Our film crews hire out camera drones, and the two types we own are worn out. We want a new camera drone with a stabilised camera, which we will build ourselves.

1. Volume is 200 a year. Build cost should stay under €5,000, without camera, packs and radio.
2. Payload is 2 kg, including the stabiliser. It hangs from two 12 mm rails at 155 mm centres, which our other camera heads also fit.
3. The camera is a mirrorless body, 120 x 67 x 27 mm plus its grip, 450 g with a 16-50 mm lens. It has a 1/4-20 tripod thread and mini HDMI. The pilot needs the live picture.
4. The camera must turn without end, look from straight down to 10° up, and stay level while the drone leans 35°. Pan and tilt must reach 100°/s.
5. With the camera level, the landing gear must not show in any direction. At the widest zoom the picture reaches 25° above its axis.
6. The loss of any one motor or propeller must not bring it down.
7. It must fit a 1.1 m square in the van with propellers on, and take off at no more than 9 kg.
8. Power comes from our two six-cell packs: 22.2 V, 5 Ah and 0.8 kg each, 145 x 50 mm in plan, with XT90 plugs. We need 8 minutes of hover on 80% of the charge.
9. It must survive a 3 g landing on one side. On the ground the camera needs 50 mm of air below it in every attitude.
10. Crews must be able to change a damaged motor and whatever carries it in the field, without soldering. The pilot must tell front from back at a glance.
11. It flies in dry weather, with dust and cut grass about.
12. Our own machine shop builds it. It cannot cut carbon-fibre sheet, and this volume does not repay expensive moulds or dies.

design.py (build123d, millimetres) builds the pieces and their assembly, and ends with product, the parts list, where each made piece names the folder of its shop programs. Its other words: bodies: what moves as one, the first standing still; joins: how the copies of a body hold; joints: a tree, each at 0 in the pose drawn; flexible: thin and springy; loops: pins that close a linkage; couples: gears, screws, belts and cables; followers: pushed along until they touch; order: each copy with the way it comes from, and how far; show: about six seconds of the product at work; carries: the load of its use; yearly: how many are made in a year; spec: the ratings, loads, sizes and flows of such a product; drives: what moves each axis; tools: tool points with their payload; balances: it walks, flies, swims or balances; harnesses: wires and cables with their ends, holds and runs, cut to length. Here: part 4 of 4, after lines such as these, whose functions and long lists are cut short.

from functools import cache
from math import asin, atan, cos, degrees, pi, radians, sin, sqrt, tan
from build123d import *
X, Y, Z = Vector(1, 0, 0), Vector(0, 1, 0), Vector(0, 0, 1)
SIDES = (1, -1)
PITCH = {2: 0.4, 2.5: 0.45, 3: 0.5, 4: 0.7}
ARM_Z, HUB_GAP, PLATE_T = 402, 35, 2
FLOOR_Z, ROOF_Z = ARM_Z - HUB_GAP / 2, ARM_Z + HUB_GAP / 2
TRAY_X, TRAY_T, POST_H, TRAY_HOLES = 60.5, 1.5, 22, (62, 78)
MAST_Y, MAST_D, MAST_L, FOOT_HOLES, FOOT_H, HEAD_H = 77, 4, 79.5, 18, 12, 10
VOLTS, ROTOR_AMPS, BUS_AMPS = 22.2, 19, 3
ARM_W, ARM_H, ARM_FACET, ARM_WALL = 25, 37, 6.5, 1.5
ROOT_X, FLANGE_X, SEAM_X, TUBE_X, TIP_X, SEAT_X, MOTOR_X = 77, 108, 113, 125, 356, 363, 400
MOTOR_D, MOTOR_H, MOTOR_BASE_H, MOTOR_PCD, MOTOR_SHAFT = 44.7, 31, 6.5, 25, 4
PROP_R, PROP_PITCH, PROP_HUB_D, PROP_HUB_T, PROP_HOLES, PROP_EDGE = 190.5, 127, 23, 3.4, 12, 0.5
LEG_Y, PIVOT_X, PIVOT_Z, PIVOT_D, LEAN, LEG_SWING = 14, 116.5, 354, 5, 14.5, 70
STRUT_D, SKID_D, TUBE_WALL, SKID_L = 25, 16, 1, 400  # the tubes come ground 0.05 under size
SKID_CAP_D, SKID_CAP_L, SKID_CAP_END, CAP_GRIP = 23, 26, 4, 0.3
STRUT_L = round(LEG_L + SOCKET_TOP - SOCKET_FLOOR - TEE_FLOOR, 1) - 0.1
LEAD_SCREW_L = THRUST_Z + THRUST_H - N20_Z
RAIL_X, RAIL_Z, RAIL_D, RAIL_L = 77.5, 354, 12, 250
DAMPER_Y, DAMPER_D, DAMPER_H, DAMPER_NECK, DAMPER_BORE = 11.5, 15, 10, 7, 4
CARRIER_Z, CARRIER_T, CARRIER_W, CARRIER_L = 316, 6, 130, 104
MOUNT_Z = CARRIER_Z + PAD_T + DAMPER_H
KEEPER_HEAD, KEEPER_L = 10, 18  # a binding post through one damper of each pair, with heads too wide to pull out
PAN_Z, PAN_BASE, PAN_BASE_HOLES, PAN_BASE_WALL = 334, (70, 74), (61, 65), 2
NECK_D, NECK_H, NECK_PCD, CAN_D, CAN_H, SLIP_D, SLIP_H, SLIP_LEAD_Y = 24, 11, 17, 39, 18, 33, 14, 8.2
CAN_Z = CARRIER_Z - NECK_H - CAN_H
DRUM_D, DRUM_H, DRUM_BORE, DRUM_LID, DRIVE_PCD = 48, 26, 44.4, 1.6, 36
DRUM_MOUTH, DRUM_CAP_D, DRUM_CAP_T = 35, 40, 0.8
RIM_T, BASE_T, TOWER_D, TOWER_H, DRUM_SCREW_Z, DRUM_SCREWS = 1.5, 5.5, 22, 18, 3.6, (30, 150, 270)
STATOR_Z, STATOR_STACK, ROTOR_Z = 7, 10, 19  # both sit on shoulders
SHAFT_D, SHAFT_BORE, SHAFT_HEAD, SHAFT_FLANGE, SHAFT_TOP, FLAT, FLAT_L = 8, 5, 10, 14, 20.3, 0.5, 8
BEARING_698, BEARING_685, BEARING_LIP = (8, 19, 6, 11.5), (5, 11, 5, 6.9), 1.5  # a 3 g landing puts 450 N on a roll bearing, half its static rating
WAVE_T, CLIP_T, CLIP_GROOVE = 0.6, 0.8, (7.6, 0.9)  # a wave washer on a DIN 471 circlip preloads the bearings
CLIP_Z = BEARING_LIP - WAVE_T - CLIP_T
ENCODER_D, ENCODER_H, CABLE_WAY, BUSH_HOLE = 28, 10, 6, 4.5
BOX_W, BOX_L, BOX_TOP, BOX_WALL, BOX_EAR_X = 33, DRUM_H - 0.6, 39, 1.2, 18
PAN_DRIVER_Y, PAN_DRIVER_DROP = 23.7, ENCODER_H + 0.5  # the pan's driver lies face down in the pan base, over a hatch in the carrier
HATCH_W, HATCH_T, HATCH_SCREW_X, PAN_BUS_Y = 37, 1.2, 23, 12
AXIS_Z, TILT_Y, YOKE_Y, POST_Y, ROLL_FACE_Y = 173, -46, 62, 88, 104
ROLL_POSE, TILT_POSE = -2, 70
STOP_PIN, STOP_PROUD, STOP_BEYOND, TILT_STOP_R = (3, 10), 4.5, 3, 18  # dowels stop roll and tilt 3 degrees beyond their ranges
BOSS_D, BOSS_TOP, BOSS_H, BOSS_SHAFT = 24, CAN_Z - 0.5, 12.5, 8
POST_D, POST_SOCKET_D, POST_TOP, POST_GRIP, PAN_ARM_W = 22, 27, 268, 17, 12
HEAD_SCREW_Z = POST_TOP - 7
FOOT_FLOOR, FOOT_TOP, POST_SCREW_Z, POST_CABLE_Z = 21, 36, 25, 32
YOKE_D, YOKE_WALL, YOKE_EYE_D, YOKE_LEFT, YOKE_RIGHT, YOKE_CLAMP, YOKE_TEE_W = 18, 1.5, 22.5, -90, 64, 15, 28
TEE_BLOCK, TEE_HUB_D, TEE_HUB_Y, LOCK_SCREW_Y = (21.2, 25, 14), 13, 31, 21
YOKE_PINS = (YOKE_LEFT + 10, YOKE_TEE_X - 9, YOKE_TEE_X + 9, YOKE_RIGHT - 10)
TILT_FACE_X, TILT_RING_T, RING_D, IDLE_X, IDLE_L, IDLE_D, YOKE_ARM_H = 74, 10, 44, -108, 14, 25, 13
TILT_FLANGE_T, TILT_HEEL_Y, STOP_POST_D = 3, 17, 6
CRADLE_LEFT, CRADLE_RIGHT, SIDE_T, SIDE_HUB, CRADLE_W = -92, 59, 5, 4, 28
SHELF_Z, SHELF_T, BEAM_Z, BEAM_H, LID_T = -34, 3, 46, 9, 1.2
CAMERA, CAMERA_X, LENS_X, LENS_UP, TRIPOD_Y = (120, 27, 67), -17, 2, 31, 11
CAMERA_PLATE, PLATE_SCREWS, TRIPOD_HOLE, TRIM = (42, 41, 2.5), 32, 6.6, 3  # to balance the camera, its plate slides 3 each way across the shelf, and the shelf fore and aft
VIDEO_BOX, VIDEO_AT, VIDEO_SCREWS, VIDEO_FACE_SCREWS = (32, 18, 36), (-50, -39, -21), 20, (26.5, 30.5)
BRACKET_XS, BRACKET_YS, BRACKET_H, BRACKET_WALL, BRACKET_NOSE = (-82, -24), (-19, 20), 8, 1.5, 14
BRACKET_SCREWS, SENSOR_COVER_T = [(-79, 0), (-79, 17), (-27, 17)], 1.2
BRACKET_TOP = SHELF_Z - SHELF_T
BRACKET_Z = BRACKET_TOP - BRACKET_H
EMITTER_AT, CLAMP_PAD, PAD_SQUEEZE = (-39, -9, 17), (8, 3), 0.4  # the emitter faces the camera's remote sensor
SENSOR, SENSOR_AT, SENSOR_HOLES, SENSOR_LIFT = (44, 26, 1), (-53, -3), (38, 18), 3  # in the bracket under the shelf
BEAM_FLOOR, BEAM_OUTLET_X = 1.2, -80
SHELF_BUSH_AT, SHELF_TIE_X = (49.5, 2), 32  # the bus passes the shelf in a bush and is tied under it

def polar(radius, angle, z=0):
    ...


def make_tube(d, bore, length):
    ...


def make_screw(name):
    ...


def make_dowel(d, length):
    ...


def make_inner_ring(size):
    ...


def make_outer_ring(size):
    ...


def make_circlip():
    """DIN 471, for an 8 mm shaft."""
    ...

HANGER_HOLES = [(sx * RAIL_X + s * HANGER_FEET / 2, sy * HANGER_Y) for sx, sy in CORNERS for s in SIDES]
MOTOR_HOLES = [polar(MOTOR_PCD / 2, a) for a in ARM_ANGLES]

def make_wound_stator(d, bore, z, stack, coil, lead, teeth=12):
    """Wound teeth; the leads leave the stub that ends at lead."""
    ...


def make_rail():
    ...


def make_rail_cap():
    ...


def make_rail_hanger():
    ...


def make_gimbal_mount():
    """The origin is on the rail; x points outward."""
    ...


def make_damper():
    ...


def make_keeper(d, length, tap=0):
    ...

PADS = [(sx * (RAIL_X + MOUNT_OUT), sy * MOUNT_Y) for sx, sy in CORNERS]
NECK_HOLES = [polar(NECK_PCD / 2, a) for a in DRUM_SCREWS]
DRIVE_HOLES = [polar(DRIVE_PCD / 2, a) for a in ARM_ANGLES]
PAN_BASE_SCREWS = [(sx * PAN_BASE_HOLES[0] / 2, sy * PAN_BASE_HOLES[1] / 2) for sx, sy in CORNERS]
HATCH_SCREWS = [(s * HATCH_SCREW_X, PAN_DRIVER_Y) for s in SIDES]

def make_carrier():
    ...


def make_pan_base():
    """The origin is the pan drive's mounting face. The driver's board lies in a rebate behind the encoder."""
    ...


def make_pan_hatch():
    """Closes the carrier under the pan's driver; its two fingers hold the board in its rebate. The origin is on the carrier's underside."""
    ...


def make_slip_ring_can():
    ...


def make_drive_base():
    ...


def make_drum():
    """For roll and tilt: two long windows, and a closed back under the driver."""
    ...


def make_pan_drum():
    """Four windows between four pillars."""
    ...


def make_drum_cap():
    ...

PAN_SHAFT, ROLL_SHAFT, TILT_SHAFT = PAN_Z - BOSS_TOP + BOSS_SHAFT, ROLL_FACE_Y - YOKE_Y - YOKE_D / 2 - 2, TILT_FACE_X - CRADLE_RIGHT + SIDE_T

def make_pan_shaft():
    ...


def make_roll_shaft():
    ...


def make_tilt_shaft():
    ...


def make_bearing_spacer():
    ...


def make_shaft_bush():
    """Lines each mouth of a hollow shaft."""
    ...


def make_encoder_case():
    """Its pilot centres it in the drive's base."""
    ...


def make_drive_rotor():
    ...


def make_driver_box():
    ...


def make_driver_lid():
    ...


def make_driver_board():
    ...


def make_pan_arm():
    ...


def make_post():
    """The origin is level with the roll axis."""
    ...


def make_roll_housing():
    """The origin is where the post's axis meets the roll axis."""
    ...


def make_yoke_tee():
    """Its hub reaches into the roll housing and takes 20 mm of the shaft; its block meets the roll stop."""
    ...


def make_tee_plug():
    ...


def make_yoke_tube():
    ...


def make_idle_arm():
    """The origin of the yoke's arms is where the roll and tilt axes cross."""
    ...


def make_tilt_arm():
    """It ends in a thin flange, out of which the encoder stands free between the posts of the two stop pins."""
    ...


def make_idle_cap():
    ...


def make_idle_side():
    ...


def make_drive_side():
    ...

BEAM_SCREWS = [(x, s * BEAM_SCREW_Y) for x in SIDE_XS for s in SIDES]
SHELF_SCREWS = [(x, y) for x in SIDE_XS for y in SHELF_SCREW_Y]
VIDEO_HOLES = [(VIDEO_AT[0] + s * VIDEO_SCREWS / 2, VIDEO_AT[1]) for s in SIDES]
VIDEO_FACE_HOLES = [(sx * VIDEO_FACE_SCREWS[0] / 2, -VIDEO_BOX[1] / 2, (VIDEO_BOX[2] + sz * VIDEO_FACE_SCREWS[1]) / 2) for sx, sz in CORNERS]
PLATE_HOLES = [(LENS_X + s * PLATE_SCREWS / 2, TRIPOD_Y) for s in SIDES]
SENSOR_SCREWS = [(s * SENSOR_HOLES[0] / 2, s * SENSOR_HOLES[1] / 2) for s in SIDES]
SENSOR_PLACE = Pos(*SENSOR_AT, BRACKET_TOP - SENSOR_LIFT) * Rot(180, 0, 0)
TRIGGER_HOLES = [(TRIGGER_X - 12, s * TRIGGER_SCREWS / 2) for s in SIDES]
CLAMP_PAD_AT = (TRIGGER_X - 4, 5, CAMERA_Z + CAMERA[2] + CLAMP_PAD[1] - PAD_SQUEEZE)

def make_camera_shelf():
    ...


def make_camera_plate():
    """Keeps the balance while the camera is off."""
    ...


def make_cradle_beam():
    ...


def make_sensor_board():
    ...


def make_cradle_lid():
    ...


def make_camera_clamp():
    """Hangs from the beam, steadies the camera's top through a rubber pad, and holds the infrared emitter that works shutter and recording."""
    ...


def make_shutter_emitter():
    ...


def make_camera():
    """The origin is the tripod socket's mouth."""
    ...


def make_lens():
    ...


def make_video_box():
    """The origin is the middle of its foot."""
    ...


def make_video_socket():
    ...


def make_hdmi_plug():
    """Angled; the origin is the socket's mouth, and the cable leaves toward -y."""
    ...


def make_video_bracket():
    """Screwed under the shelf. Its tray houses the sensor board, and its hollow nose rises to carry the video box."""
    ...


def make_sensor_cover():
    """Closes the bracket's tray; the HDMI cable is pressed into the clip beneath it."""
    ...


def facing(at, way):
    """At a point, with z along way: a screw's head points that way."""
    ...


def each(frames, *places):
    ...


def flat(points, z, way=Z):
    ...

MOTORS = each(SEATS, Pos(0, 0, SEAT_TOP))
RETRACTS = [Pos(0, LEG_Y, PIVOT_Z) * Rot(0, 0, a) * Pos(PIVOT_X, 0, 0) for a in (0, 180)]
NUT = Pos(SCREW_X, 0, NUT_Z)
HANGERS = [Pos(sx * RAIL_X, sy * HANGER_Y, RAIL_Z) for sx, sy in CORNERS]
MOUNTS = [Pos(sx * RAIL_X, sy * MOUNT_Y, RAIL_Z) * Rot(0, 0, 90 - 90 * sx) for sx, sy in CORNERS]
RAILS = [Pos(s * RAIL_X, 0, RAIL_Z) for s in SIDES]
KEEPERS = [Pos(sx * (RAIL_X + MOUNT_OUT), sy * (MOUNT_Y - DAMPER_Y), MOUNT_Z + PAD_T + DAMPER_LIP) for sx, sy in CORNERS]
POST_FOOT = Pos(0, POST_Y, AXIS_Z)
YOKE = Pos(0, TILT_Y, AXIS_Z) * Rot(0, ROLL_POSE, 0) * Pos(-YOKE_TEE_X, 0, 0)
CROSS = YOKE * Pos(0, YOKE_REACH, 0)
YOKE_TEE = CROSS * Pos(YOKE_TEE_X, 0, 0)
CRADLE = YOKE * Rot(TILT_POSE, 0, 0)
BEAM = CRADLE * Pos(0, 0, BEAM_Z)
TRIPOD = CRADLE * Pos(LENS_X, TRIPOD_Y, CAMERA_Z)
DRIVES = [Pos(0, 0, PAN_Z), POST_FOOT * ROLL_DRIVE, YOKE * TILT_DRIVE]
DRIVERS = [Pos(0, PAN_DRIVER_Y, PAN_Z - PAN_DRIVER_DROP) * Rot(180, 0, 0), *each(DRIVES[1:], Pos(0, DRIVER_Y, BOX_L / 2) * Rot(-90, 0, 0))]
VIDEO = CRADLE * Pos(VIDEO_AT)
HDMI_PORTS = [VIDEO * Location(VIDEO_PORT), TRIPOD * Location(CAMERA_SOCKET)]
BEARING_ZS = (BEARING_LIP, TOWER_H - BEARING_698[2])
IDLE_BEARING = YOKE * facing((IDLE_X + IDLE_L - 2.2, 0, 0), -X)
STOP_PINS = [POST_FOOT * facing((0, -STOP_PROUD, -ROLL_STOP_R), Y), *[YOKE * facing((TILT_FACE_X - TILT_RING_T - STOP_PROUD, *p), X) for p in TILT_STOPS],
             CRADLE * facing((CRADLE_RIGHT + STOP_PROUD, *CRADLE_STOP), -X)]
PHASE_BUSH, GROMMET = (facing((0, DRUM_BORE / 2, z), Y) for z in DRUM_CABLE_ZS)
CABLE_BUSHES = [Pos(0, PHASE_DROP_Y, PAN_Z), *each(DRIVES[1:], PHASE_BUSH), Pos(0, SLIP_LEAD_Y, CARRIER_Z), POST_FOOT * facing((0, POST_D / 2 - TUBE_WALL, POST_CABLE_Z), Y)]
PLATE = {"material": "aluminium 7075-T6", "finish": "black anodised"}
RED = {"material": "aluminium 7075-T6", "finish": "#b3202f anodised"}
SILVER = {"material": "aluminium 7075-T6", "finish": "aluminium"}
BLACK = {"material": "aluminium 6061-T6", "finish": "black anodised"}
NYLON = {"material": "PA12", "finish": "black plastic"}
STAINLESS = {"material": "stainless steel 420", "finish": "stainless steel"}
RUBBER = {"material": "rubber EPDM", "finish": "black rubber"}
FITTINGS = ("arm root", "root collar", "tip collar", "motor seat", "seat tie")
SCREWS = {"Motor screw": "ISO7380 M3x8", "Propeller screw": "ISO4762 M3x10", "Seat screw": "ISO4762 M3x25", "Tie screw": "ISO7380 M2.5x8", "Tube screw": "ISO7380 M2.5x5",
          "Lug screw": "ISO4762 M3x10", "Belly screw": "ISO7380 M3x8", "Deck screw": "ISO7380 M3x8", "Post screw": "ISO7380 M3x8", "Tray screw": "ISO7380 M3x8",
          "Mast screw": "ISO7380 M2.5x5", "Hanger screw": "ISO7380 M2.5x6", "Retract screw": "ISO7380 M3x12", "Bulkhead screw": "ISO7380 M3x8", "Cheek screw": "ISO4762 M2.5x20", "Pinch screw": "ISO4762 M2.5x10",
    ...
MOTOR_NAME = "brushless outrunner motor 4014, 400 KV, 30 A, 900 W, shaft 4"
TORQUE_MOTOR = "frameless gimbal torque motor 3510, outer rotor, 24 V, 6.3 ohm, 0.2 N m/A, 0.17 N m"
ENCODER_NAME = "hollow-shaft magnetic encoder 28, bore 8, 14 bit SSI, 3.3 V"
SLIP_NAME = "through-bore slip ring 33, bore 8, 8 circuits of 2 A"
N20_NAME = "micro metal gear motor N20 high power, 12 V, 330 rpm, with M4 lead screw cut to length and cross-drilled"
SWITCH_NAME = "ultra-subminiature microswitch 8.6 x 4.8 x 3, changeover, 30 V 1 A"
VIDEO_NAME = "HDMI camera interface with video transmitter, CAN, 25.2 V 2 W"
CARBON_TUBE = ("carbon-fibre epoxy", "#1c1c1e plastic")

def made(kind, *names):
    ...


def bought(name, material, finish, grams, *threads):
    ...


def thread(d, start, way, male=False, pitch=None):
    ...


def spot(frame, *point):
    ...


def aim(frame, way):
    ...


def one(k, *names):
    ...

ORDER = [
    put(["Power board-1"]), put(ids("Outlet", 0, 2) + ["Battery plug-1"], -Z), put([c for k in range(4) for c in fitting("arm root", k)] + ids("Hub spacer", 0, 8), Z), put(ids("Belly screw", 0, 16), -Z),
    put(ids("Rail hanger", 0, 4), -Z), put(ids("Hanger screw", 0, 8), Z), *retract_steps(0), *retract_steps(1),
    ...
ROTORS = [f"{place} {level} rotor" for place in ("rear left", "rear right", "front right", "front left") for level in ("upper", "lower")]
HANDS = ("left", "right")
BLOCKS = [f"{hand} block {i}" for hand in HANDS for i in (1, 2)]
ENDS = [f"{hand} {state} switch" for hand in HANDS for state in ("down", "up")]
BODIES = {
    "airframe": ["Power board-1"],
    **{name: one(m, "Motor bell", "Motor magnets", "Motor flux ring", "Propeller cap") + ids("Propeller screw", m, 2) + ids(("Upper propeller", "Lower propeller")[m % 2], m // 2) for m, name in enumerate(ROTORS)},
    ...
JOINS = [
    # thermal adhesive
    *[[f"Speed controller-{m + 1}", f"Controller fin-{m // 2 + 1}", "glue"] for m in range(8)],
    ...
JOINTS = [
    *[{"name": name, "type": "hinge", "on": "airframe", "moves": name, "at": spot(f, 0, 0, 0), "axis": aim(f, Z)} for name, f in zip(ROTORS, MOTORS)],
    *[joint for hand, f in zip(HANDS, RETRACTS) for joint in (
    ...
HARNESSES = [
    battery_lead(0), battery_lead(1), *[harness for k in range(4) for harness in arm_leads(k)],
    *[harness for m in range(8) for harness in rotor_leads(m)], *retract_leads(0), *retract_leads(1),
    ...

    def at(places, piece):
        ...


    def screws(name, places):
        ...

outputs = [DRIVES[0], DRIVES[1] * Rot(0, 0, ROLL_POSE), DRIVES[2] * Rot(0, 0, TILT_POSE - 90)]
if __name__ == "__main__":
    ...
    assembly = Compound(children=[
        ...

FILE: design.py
        *at(HANGERS, make_rail_hanger()),  # Rail hanger
        *screws("Hanger screw", flat(HANGER_HOLES, FLOOR_Z)),  # Hanger screw
        *at(each(RAILS, facing((0, -RAIL_L / 2, 0), Y)), make_rail()),  # Rail
        *at(each(RAILS, *[facing((0, s * RAIL_L / 2, 0), Y * s) for s in SIDES]), make_rail_cap()),  # Rail cap
        *at(MOUNTS, make_gimbal_mount()),  # Gimbal mount
        *screws("Rail set screw", each(HANGERS, facing((0, 0, -RAIL_D / 2 - 4), -Z)) + each(MOUNTS, facing((RAIL_D / 2 + 4, 0, 0), X))),  # Rail set screw
        *at([Pos(x, y + s * DAMPER_Y, MOUNT_Z - DAMPER_H / 2) for x, y in PADS for s in SIDES], make_damper()),  # Damper
        *at(KEEPERS, make_keeper(3.5, KEEPER_L, 2.5)),  # Keeper post
        *at(each(KEEPERS, facing((0, 0, -KEEPER_L), -Z)), make_keeper(2.5, 6)),  # Keeper screw
        Pos(0, 0, CARRIER_Z) * make_carrier(),  # Carrier-1
        DRIVES[0] * make_pan_base(),  # Pan base-1
        *screws("Pan base screw", flat(PAN_BASE_SCREWS, PAN_Z - 5)),  # Pan base screw
        *screws("Pan drive screw", flat(DRIVE_HOLES, PAN_Z - PAN_BASE_WALL, -Z)),  # Pan drive screw
        Pos(0, 0, CAN_Z) * make_slip_ring_can(),  # Slip ring can-1
        *screws("Can screw", flat(NECK_HOLES, CARRIER_Z + CARRIER_T - 3)),  # Can screw
        Pos(0, 0, CAN_Z + 2) * make_tube(SLIP_D, 21, SLIP_H),  # Slip ring stator-1
        Pos(0, 0, CAN_Z + 2) * make_tube(20.9, SHAFT_D, SLIP_H - 5),  # Slip ring rotor-1

        *at(DRIVES, make_drive_base()),  # Drive base
        *at(each(DRIVES, *[Pos(0, 0, z) for z in BEARING_ZS]), make_inner_ring(BEARING_698)),  # Drive bearing inner
        *at(each(DRIVES, *[Pos(0, 0, z) for z in BEARING_ZS]), make_outer_ring(BEARING_698)),  # Drive bearing outer
        *at(each(DRIVES, Pos(0, 0, BEARING_LIP + BEARING_698[2])), make_bearing_spacer()),  # Bearing spacer
        *at(DRIVES, make_wound_stator(35, TOWER_D + 0.05, STATOR_Z, STATOR_STACK, 1.3, (0, 14.2, 2.5))),  # Drive stator
        *at(outputs, make_drive_rotor()),  # Drive rotor
        outputs[0] * make_pan_shaft(),  # Pan shaft-1
        outputs[1] * make_roll_shaft(),  # Roll shaft-1
        outputs[2] * make_tilt_shaft(),  # Tilt shaft-1
        *screws("Shaft set screw", [f * facing((SHAFT_D / 2 - FLAT + 5, 0, z), X) for f, z in zip(outputs, (BOSS_SHAFT / 2 - PAN_SHAFT, 4 - ROLL_SHAFT, SIDE_T / 2 - TILT_SHAFT))]),  # Shaft set screw
        *at([f * facing((0, 0, z), Z * s) for f, length in zip(outputs[1:], (ROLL_SHAFT, TILT_SHAFT)) for z, s in zip((SHAFT_TOP, -length), SIDES)], make_shaft_bush()),  # Shaft bush
        *at(each(DRIVES, Pos(0, 0, CLIP_Z + CLIP_T)), make_tube(BEARING_698[3] - 0.1, SHAFT_D + 0.2, WAVE_T)),  # Wave washer
        *at(each(DRIVES, Pos(0, 0, CLIP_Z)), make_circlip()),  # Circlip
        *at(DRIVES, make_encoder_case()),  # Encoder case
        *at(each(DRIVES, Pos(0, 0, -ENCODER_H)), make_tube(10.5, SHAFT_D, ENCODER_H - 0.3)),  # Encoder hub
        DRIVES[0] * make_pan_drum(),  # Pan drum-1
        *at(DRIVES[1:], make_drum()),  # Drum
        *at(each(DRIVES, Pos(0, 0, DRUM_H - DRUM_CAP_T)), make_drum_cap()),  # Drum cap
        *at(each(DRIVES[1:], GROMMET), make_tube(5, 2.4, 2)),  # Drum grommet
        *at(CABLE_BUSHES, make_tube(5, 3, 2)),  # Cable bush
        *at(DRIVES[1:], make_driver_box()),  # Driver box
        *screws("Drum screw", [f * facing(polar(DRUM_D / 2 + BOX_WALL * (k > 0 and a < 180), a, DRUM_SCREW_Z), polar(1, a)) for k, f in enumerate(DRIVES) for a in DRUM_SCREWS]),  # Drum screw
        *at(DRIVERS, make_driver_board()),  # Driver board
        *at(DRIVES[1:], make_driver_lid()),  # Driver lid
        *screws("Box screw", each(DRIVES[1:], *[facing((s * BOX_EAR_X, BOX_TOP + BOX_WALL, BOX_L / 2), Y) for s in SIDES])),  # Box screw
        Pos(0, PAN_DRIVER_Y, CARRIER_Z) * make_pan_hatch(),  # Pan hatch-1
        *screws("Hatch screw", flat(HATCH_SCREWS, CARRIER_Z - HATCH_T, -Z)),  # Hatch screw
        *screws("Drive screw", each(DRIVES[1:2], *flat(DRIVE_HOLES, -7, -Z))),  # Drive screw
        *screws("Tilt drive screw", each(DRIVES[2:], *flat(DRIVE_HOLES, -TILT_FLANGE_T, -Z))),  # Tilt drive screw

        Pos(0, 0, 0) * make_pan_arm(),  # Pan arm-1
        *screws("Pan end screw", [facing((0, 0, BOSS_TOP - BOSS_H + 2.5), -Z)]),  # Pan end screw
        *screws("Post head screw", [facing((s * POST_SOCKET_D / 2, POST_Y, HEAD_SCREW_Z), X * s) for s in SIDES]),  # Post head screw
        POST_FOOT * make_post(),  # Post-1
        POST_FOOT * make_roll_housing(),  # Roll housing-1
        *screws("Post foot screw", [POST_FOOT * facing((s * POST_SOCKET_D / 2, 0, POST_SCREW_Z), X * s) for s in SIDES]),  # Post foot screw
        *at(STOP_PINS, make_dowel(*STOP_PIN)),  # Stop pin
        YOKE_TEE * make_yoke_tee(),  # Yoke tee-1
        *screws("Tee lock screw", [YOKE_TEE * facing((TEE_BLOCK[0] / 2, LOCK_SCREW_Y, 0), X)]),  # Tee lock screw
        YOKE_TEE * facing((0, -YOKE_EYE_D / 2, 0), -Y) * make_tee_plug(),  # Tee plug-1
        CROSS * make_yoke_tube(),  # Yoke tube-1
        CROSS * facing((YOKE_LEFT, 0, 0), X) * make_dowel(YOKE_D - 2 * YOKE_WALL + CAP_GRIP, 4),  # Yoke plug-1
        *screws("Yoke screw", [CROSS * Pos(x, 0, YOKE_EYE_D / 2) for x in YOKE_PINS]),  # Yoke screw
        YOKE * make_idle_arm(),  # Idle arm-1
        YOKE * make_tilt_arm(),  # Tilt arm-1
        IDLE_BEARING * make_inner_ring(BEARING_685),  # Idle bearing inner-1
        IDLE_BEARING * make_outer_ring(BEARING_685),  # Idle bearing outer-1
        YOKE * facing((IDLE_X, 0, 0), -X) * make_idle_cap(),  # Idle cap-1
        CRADLE * facing((CRADLE_LEFT + SIDE_T, 0, 0), -X) * make_dowel(BEARING_685[0] - 0.02, 16),  # Idle pin-1
        CRADLE * make_idle_side(),  # Idle side-1
        CRADLE * make_drive_side(),  # Drive side-1
        CRADLE * Pos(0, 0, SHELF_Z - SHELF_T) * make_camera_shelf(),  # Camera shelf-1
        CRADLE * Pos(*SHELF_BUSH_AT, BRACKET_TOP) * make_tube(5, 3, SHELF_T + 1),  # Shelf bush-1
        *screws("Shelf screw", each([CRADLE], *flat(SHELF_SCREWS, SHELF_Z - SHELF_T, -Z))),  # Shelf screw
        CRADLE * Pos(0, 0, SHELF_Z) * make_camera_plate(),  # Camera plate-1
        *screws("Plate screw", each([CRADLE], *flat(PLATE_HOLES, SHELF_Z - SHELF_T, -Z))),  # Plate screw
        BEAM * make_cradle_beam(),  # Cradle beam-1
        BEAM * Pos(0, 0, BEAM_H) * make_cradle_lid(),  # Cradle lid-1
        *screws("Beam screw", each([BEAM], *flat(BEAM_SCREWS, BEAM_H + LID_T))),  # Beam screw
        CRADLE * SENSOR_PLACE * make_sensor_board(),  # Sensor board-1
        *screws("Sensor screw", each([CRADLE * SENSOR_PLACE], *flat(SENSOR_SCREWS, SENSOR[2]))),  # Sensor screw
        CRADLE * make_camera_clamp(),  # Camera clamp-1
        CRADLE * facing(CLAMP_PAD_AT, -Z) * make_dowel(*CLAMP_PAD),  # Clamp pad-1
        CRADLE * facing(EMITTER_AT, Y) * make_shutter_emitter(),  # Shutter emitter-1
        *screws("Clamp screw", each([BEAM], *flat(TRIGGER_HOLES, BEAM_FLOOR))),  # Clamp screw
        TRIPOD * make_camera(),  # Camera-1
        TRIPOD * Pos(0, -TRIPOD_Y - 6, LENS_UP) * Rot(90, 0, 0) * make_lens(),  # Lens-1
        TRIPOD * facing((0, 0, -SHELF_T - CAMERA_PLATE[2]), -Z) * make_screw("TRIPOD 6.35x10"),  # Tripod screw-1
        CRADLE * make_video_bracket(),  # Video bracket-1
        CRADLE * make_sensor_cover(),  # Sensor cover-1
        *screws("Bracket screw", each([CRADLE], *flat(BRACKET_SCREWS, BRACKET_Z - SENSOR_COVER_T, -Z))),  # Bracket screw
        VIDEO * make_video_box(),  # Video box-1
        HDMI_PORTS[0] * make_video_socket(),  # Video socket-1
        *screws("Face screw", [VIDEO * facing(p, -Y) for p in VIDEO_FACE_HOLES]),  # Face screw
        *screws("Video box screw", each([CRADLE], *flat(VIDEO_HOLES, VIDEO_AT[2] - BRACKET_WALL, -Z))),  # Video box screw
        *at(HDMI_PORTS, make_hdmi_plug()),  # HDMI plug
    ])

product = {
    "name": "Coaxial X8 camera drone with three-axis gimbal",
    "yearly": 200,
    "pieces": {
        **made({"material": "FR4", "finish": "black plastic"}, "Power board"),
        **made({"material": "FR4", "finish": "green plastic"}, "Driver board", "Sensor board", "Limit board"),
        **made(PLATE, "Top plate", "Battery tray", "Lamp plate"),
        **{f"{colour} {name}": {"folder": name.replace(" ", "_"), **kind} for colour, kind in (("Silver", SILVER), ("Red", RED)) for name in FITTINGS},
        **made(SILVER, "Mast foot", "Mast head", "Rail hanger", "Bearing spacer"),
        **made({**BLACK, "finish": "aluminium"}, "Controller fin"),
        **made(BLACK, "Propeller cap", "Tee", "Gimbal mount", "Carrier", "Pan base", "Slip ring can", "Drive base", "Drum", "Pan arm", "Roll housing",
               "Yoke tee", "Idle arm", "Tilt arm", "Idle cap", "Idle side", "Drive side", "Camera shelf", "Cradle beam", "Cradle lid", "Camera plate", "Drum cap",
               "Pan drum", "Post", "Yoke tube", "Video bracket"),
        **made({**SILVER, "finish": "black anodised"}, "Leg socket", "Plain cheek", "Tapped cheek", "Retract bulkhead"),
        **made(NYLON, "Driver box", "Driver lid", "Camera clamp", "Lead clamp", "Pan hatch", "Sensor cover"),
        **made(STAINLESS, "Pan shaft", "Roll shaft", "Tilt shaft"),
        **made({"material": "brass C360", "finish": "brass"}, "Pivot bush", "Thrust collar", "Slide block"),
        **made({"material": "alloy steel 42CrMo4", "finish": "blackened steel"}, "Retract nut"),
        **made(RUBBER, "Skid cap", "Rail cap"),
        **made({"material": "silicone", "finish": "black rubber"}, "Damper"),
        **{name: {"bought": size, "finish": "stainless steel" if name.split()[0] in ("Tube", "Belly", "Deck", "Tray", "Seat", "Tie", "Cheek", "Beam", "Face") else "blackened steel"} for name, size in SCREWS.items()},
        "Pivot pin": bought("hardened dowel pin 5 m6 x 30", "steel", "steel", 4.6), "Stop pin": {"bought": "ISO2338 3x10"},
        "Idle pin": bought("dowel pin 5 h8 x 16", "steel", "steel", 2.5),
        "Collar pin": bought("coiled spring pin 1.5 x 8", "spring steel", "steel", 0.1),
        "Circlip": {**bought("shaft circlip DIN 471 8 x 0.8, groove 7.6 x 0.9", "spring steel", "blackened steel", 0.2), "flexible": True},
        "Wave washer": bought("wave spring washer 8.2 x 11.4, 1.2 free, 20 N at 0.6", "spring steel", "steel", 0.1),  # drawn flat, at its fitted height
        "Upper propeller": bought("balanced carbon propeller 15 x 5, anticlockwise", "carbon-fibre epoxy", "#2e2e2e plastic", 26),
        "Lower propeller": bought("balanced carbon propeller 15 x 5, clockwise", "carbon-fibre epoxy", "#2e2e2e plastic", 26),
        "Arm tube": bought(f"octagonal carbon tube {ARM_W} x {ARM_H} x {ARM_WALL}, supplied cut to {TIP_X - TUBE_X} and drilled", *CARBON_TUBE, 57),
        "Rail": bought(f"carbon tube 12 x 8, {RAIL_L} long", *CARBON_TUBE, 24),
        "Mast": bought(f"pultruded carbon rod {MAST_D}, {MAST_L} long", *CARBON_TUBE, 1.5),
        "Strut": bought(f"carbon tube 25 x 23, {STRUT_L:.0f} long", *CARBON_TUBE, 36),
        "Skid": bought(f"carbon tube 16 x 14, {SKID_L} long", *CARBON_TUBE, 29),
        "Limit switch": bought(SWITCH_NAME, "PA66 and brass", "black plastic", 0.3),
        "Switch plunger": bought(SWITCH_NAME, "POM", "white plastic", 0.01),
        "Shutter emitter": bought("infrared LED 3 mm with leads, 940 nm, 1.3 V 20 mA", "epoxy", "black plastic", 0.2),
        "Clamp pad": bought("self-adhesive rubber pad 8 x 3", "rubber EPDM", "black rubber", 0.2),
        "Yoke plug": bought("rubber blanking plug 15", "rubber EPDM", "black rubber", 0.8),
        "Tee plug": bought("rubber blanking plug 6", "rubber EPDM", "black rubber", 0.2),
        "Shaft bush": bought("flanged PTFE cable bush 5 x 4.2, rounded mouth", "PTFE", "white plastic", 0.1),
        "Drive bearing inner": {"bought": "BEARING 698"}, "Drive bearing outer": {"bought": "BEARING 698"},
        "Idle bearing inner": {"bought": "BEARING 685"}, "Idle bearing outer": {"bought": "BEARING 685"},
        "Hub spacer": bought("aluminium round standoff M3 x 35, threaded, waisted", "aluminium", "aluminium", 1.2, thread(3, (0, 0, 0), Z * HUB_GAP)),
        "Tray post": bought("aluminium round standoff M3 x 22, threaded, waisted", "aluminium", "aluminium", 0.9, thread(3, (0, 0, 0), Z * POST_H)),
        "Tripod screw": bought("camera screw 1/4-20 UNC x 10", "stainless steel", "stainless steel", 4.5, thread(6.35, (0, 0, 0), Z * -10, True, 1.27)),
        "Motor base": bought(MOTOR_NAME, "aluminium", "aluminium", 18, *[thread(3, p, Z * 4.5) for p in MOTOR_HOLES]),
        "Motor stator": bought(MOTOR_NAME, "copper on silicon steel", "copper", 103),
        "Motor bearing": bought(MOTOR_NAME, "bearing steel", "steel", 2),
        "Motor bell": bought(MOTOR_NAME, "aluminium and steel", "aluminium", 19, *[thread(3, (s * PROP_HOLES / 2, 0, MOTOR_H), Z * -5.5) for s in SIDES]),
        "Motor magnets": bought(MOTOR_NAME, "neodymium", "nickel", 22),
        "Motor flux ring": bought(MOTOR_NAME, "steel", "black paint", 17),
        "Speed controller": bought("brushless speed controller 40 A, 25.2 V, with 3.5 mm bullet sockets", "circuit board and aluminium", "black plastic", 26),
        "Retract motor": bought(N20_NAME, "steel", "steel", 10),
        "Lead screw": bought(N20_NAME, "steel", "steel", 3, thread(4, (0, 0, 0), Z * LEAD_SCREW_L, True)),
        "Drive stator": bought(TORQUE_MOTOR, "copper on silicon steel", "copper", 50),
        "Drive rotor": bought(TORQUE_MOTOR, "steel ring with neodymium magnets", "nickel", 46),

        "Encoder case": bought(ENCODER_NAME, "aluminium", "aluminium", 9),
        "Encoder hub": bought(ENCODER_NAME, "steel", "steel", 2),
        "Slip ring stator": bought(SLIP_NAME, "plastic and gold-plated wire", "black plastic", 11),
        "Slip ring rotor": bought(SLIP_NAME, "plastic and gold-plated brass", "brass", 7),
        "Flight controller": bought("multirotor flight controller, 8 motor outputs, CAN, 7.4 V 3 W", "aluminium", "aluminium", 45),
        "Inertial unit": bought("inertial measuring unit with barometer, CAN, 7.4 V 1 W", "aluminium", "aluminium", 62),
        "Power module": bought("flight power module, 25.2 V in, 7.4 V 2 A out, fused, with low-voltage warning", "aluminium", "aluminium", 24),
        "Radio receiver": bought("radio control receiver 2.4 GHz, S-Bus, 7.4 V 0.4 W", "ABS", "black plastic", 11),
        "Gimbal controller": bought("gimbal control unit, 25.2 V in and out, 3 A, fused, CAN", "aluminium", "black anodised", 63),
        "Retract controller": bought("retract controller for two 12 V motors, 25.2 V in, with overload cut-off", "ABS", "black plastic", 12),
        "Satellite receiver base": bought("satellite receiver with compass, CAN, 7.4 V 0.6 W", "ABS", "black plastic", 30),
        "Satellite receiver dome": bought("satellite receiver with compass, CAN, 7.4 V 0.6 W", "ABS", "white plastic", 16),
        "Status lamp": bought("LED status lamp with USB port, CAN, 7.4 V 1 W", "aluminium", "aluminium", 14),
        "Lamp lens": bought("LED status lamp with USB port, CAN, 7.4 V 1 W", "PC", "clear", 0.2),
        "Outlet": bought("XT60 board socket, 30 A", "PA6", "#e0a020 plastic", 4),
        "Battery plug": bought("XT90 plug, 90 A", "PA6", "#e0a020 plastic", 8),
        "Drum grommet": bought("silicone sleeve 5 x 2.4, 2 long", "silicone", "black rubber", 0.04),
        "Shelf bush": bought("silicone sleeve 5 x 3, 4 long", "silicone", "black rubber", 0.06),
        "Cable bush": bought("silicone sleeve 5 x 3, 2 long", "silicone", "black rubber", 0.03),
        "Keeper post": bought("binding post M2.5, barrel 3.5 x 18, head 10", "aluminium", "black anodised", 0.6, thread(2.5, (0, 0, -KEEPER_L), Z * 8)),
        "Keeper screw": bought("binding screw M2.5 x 6, head 10", "aluminium", "black anodised", 0.2, thread(2.5, (0, 0, 0), Z * -6, True)),
        "Camera": bought("mirrorless camera with 16-50 mm lens and its own battery", "magnesium and plastics", "black plastic", 335, thread(6.35, (0, 0, 0), Z * 6, pitch=1.27)),
        "Lens": bought("mirrorless camera with 16-50 mm lens and its own battery", "glass and plastics", "black plastic", 115),
        "Video box": bought(VIDEO_NAME, "aluminium", "black anodised", 36, *[thread(2.5, (s * VIDEO_SCREWS / 2, 0, 0), Z * 6) for s in SIDES], *[thread(2, p, Y * 6) for p in VIDEO_FACE_HOLES]),
        "Video socket": bought(VIDEO_NAME, "steel", "nickel", 1),
        "HDMI plug": bought("angled mini HDMI plug, moulded on its cable", "PVC", "black plastic", 1.5),
    },
    "bodies": BODIES,
    "joins": JOINS,
    "joints": JOINTS,
    "loops": [{"between": [name, f"{HANDS[i // 2]} nut"], "at": spot(RETRACTS[i // 2] * NUT, 0, 0, 0), "axis": aim(RETRACTS[i // 2], Y)} for i, name in enumerate(BLOCKS)],
    "followers": [{"joint": name, "between": [f"Switch plunger-{i + 1}", f"Retract nut-{i // 2 + 1}"], "toward": -1} for i, name in enumerate(ENDS)],
    "couples": [{"follows": f"{hand} screw", "drive": f"{hand} nut", "ratio": 360 / PITCH[4], "between": one(k, "Lead screw", "Retract nut")} for k, hand in enumerate(HANDS)],
    "drives": [
        # 0.024 N m/A at 19 and 30 A; 26 N a rotor at 7300 rpm, less 15% for the coaxial pair, lifts 2.4 times the take-off weight
        *[{"joint": name, "by": one(m, "Motor stator", "Motor magnets"), "rated": 0.45, "peak": 0.7, "speed": 7300 * 6} for m, name in enumerate(ROTORS)],
        # 0.03 and 0.11 N m from the gearbox; the greased, self-locking thread and the collar take 0.7 N mm a newton; the lever is 11 long at least
        *[{"joint": f"{hand} leg", "by": one(k, "Retract motor", "Lead screw"), "rated": 0.47, "peak": 1.7, "speed": 14} for k, hand in enumerate(HANDS)],
        # 0.85 A and 4.6 W without end; the driver's 2.5 A, for under a second, take 15.8 V and 39 W
        *[{"joint": name, "by": one(k, "Drive stator", "Drive rotor"), "rated": 0.17, "peak": 0.5, "speed": speed} for k, (name, speed) in enumerate((("pan", 130), ("roll", 30), ("tilt", 130)))]],
    "tools": [{"on": "Rail-1", "at": [0, 0, RAIL_Z], "payload_kg": 2}],  # both rails share it, and the fitted gimbal and camera are part of it
    "balances": True,
    "harnesses": HARNESSES,
    "order": ORDER,
    "show": [{"move": {**{name: 1080 * (i + 1) for name in ROTORS}, **move}, "seconds": 1.3, "steady": True} for i, move in enumerate((
        {"tilt": TILT_POSE, "roll": -ROLL_POSE},
        {"left leg": LEG_SWING, "right leg": LEG_SWING, "pan": 60},
        {"pan": 360, "tilt": -20},
        {"roll": 28, "tilt": 30},
        {"roll": -24, "tilt": TILT_POSE},
        {"left leg": 0, "right leg": 0, "roll": 0, "tilt": 0}))],
    "carries": [{"on": ["Rail-1", "Rail-2"], "newtons": 20}, {"on": ["Battery tray-1", "Battery tray-2"], "newtons": 16}],
    "spec": {"grams": 5740,  # an estimate: the 7.3 kg take-off mass less the two packs, which aren't fitted
             "volts": VOLTS,
             "loads": [{"on": "Motor base-1", "newtons": 45, "way": [0, 0, 1], "at": spot(MOTORS[0], 0, 0, 0)},  # a pair at full throttle
                       {"joint": "left leg", "newton_metres": 26}]},  # a landing at 3 g on one skid
}
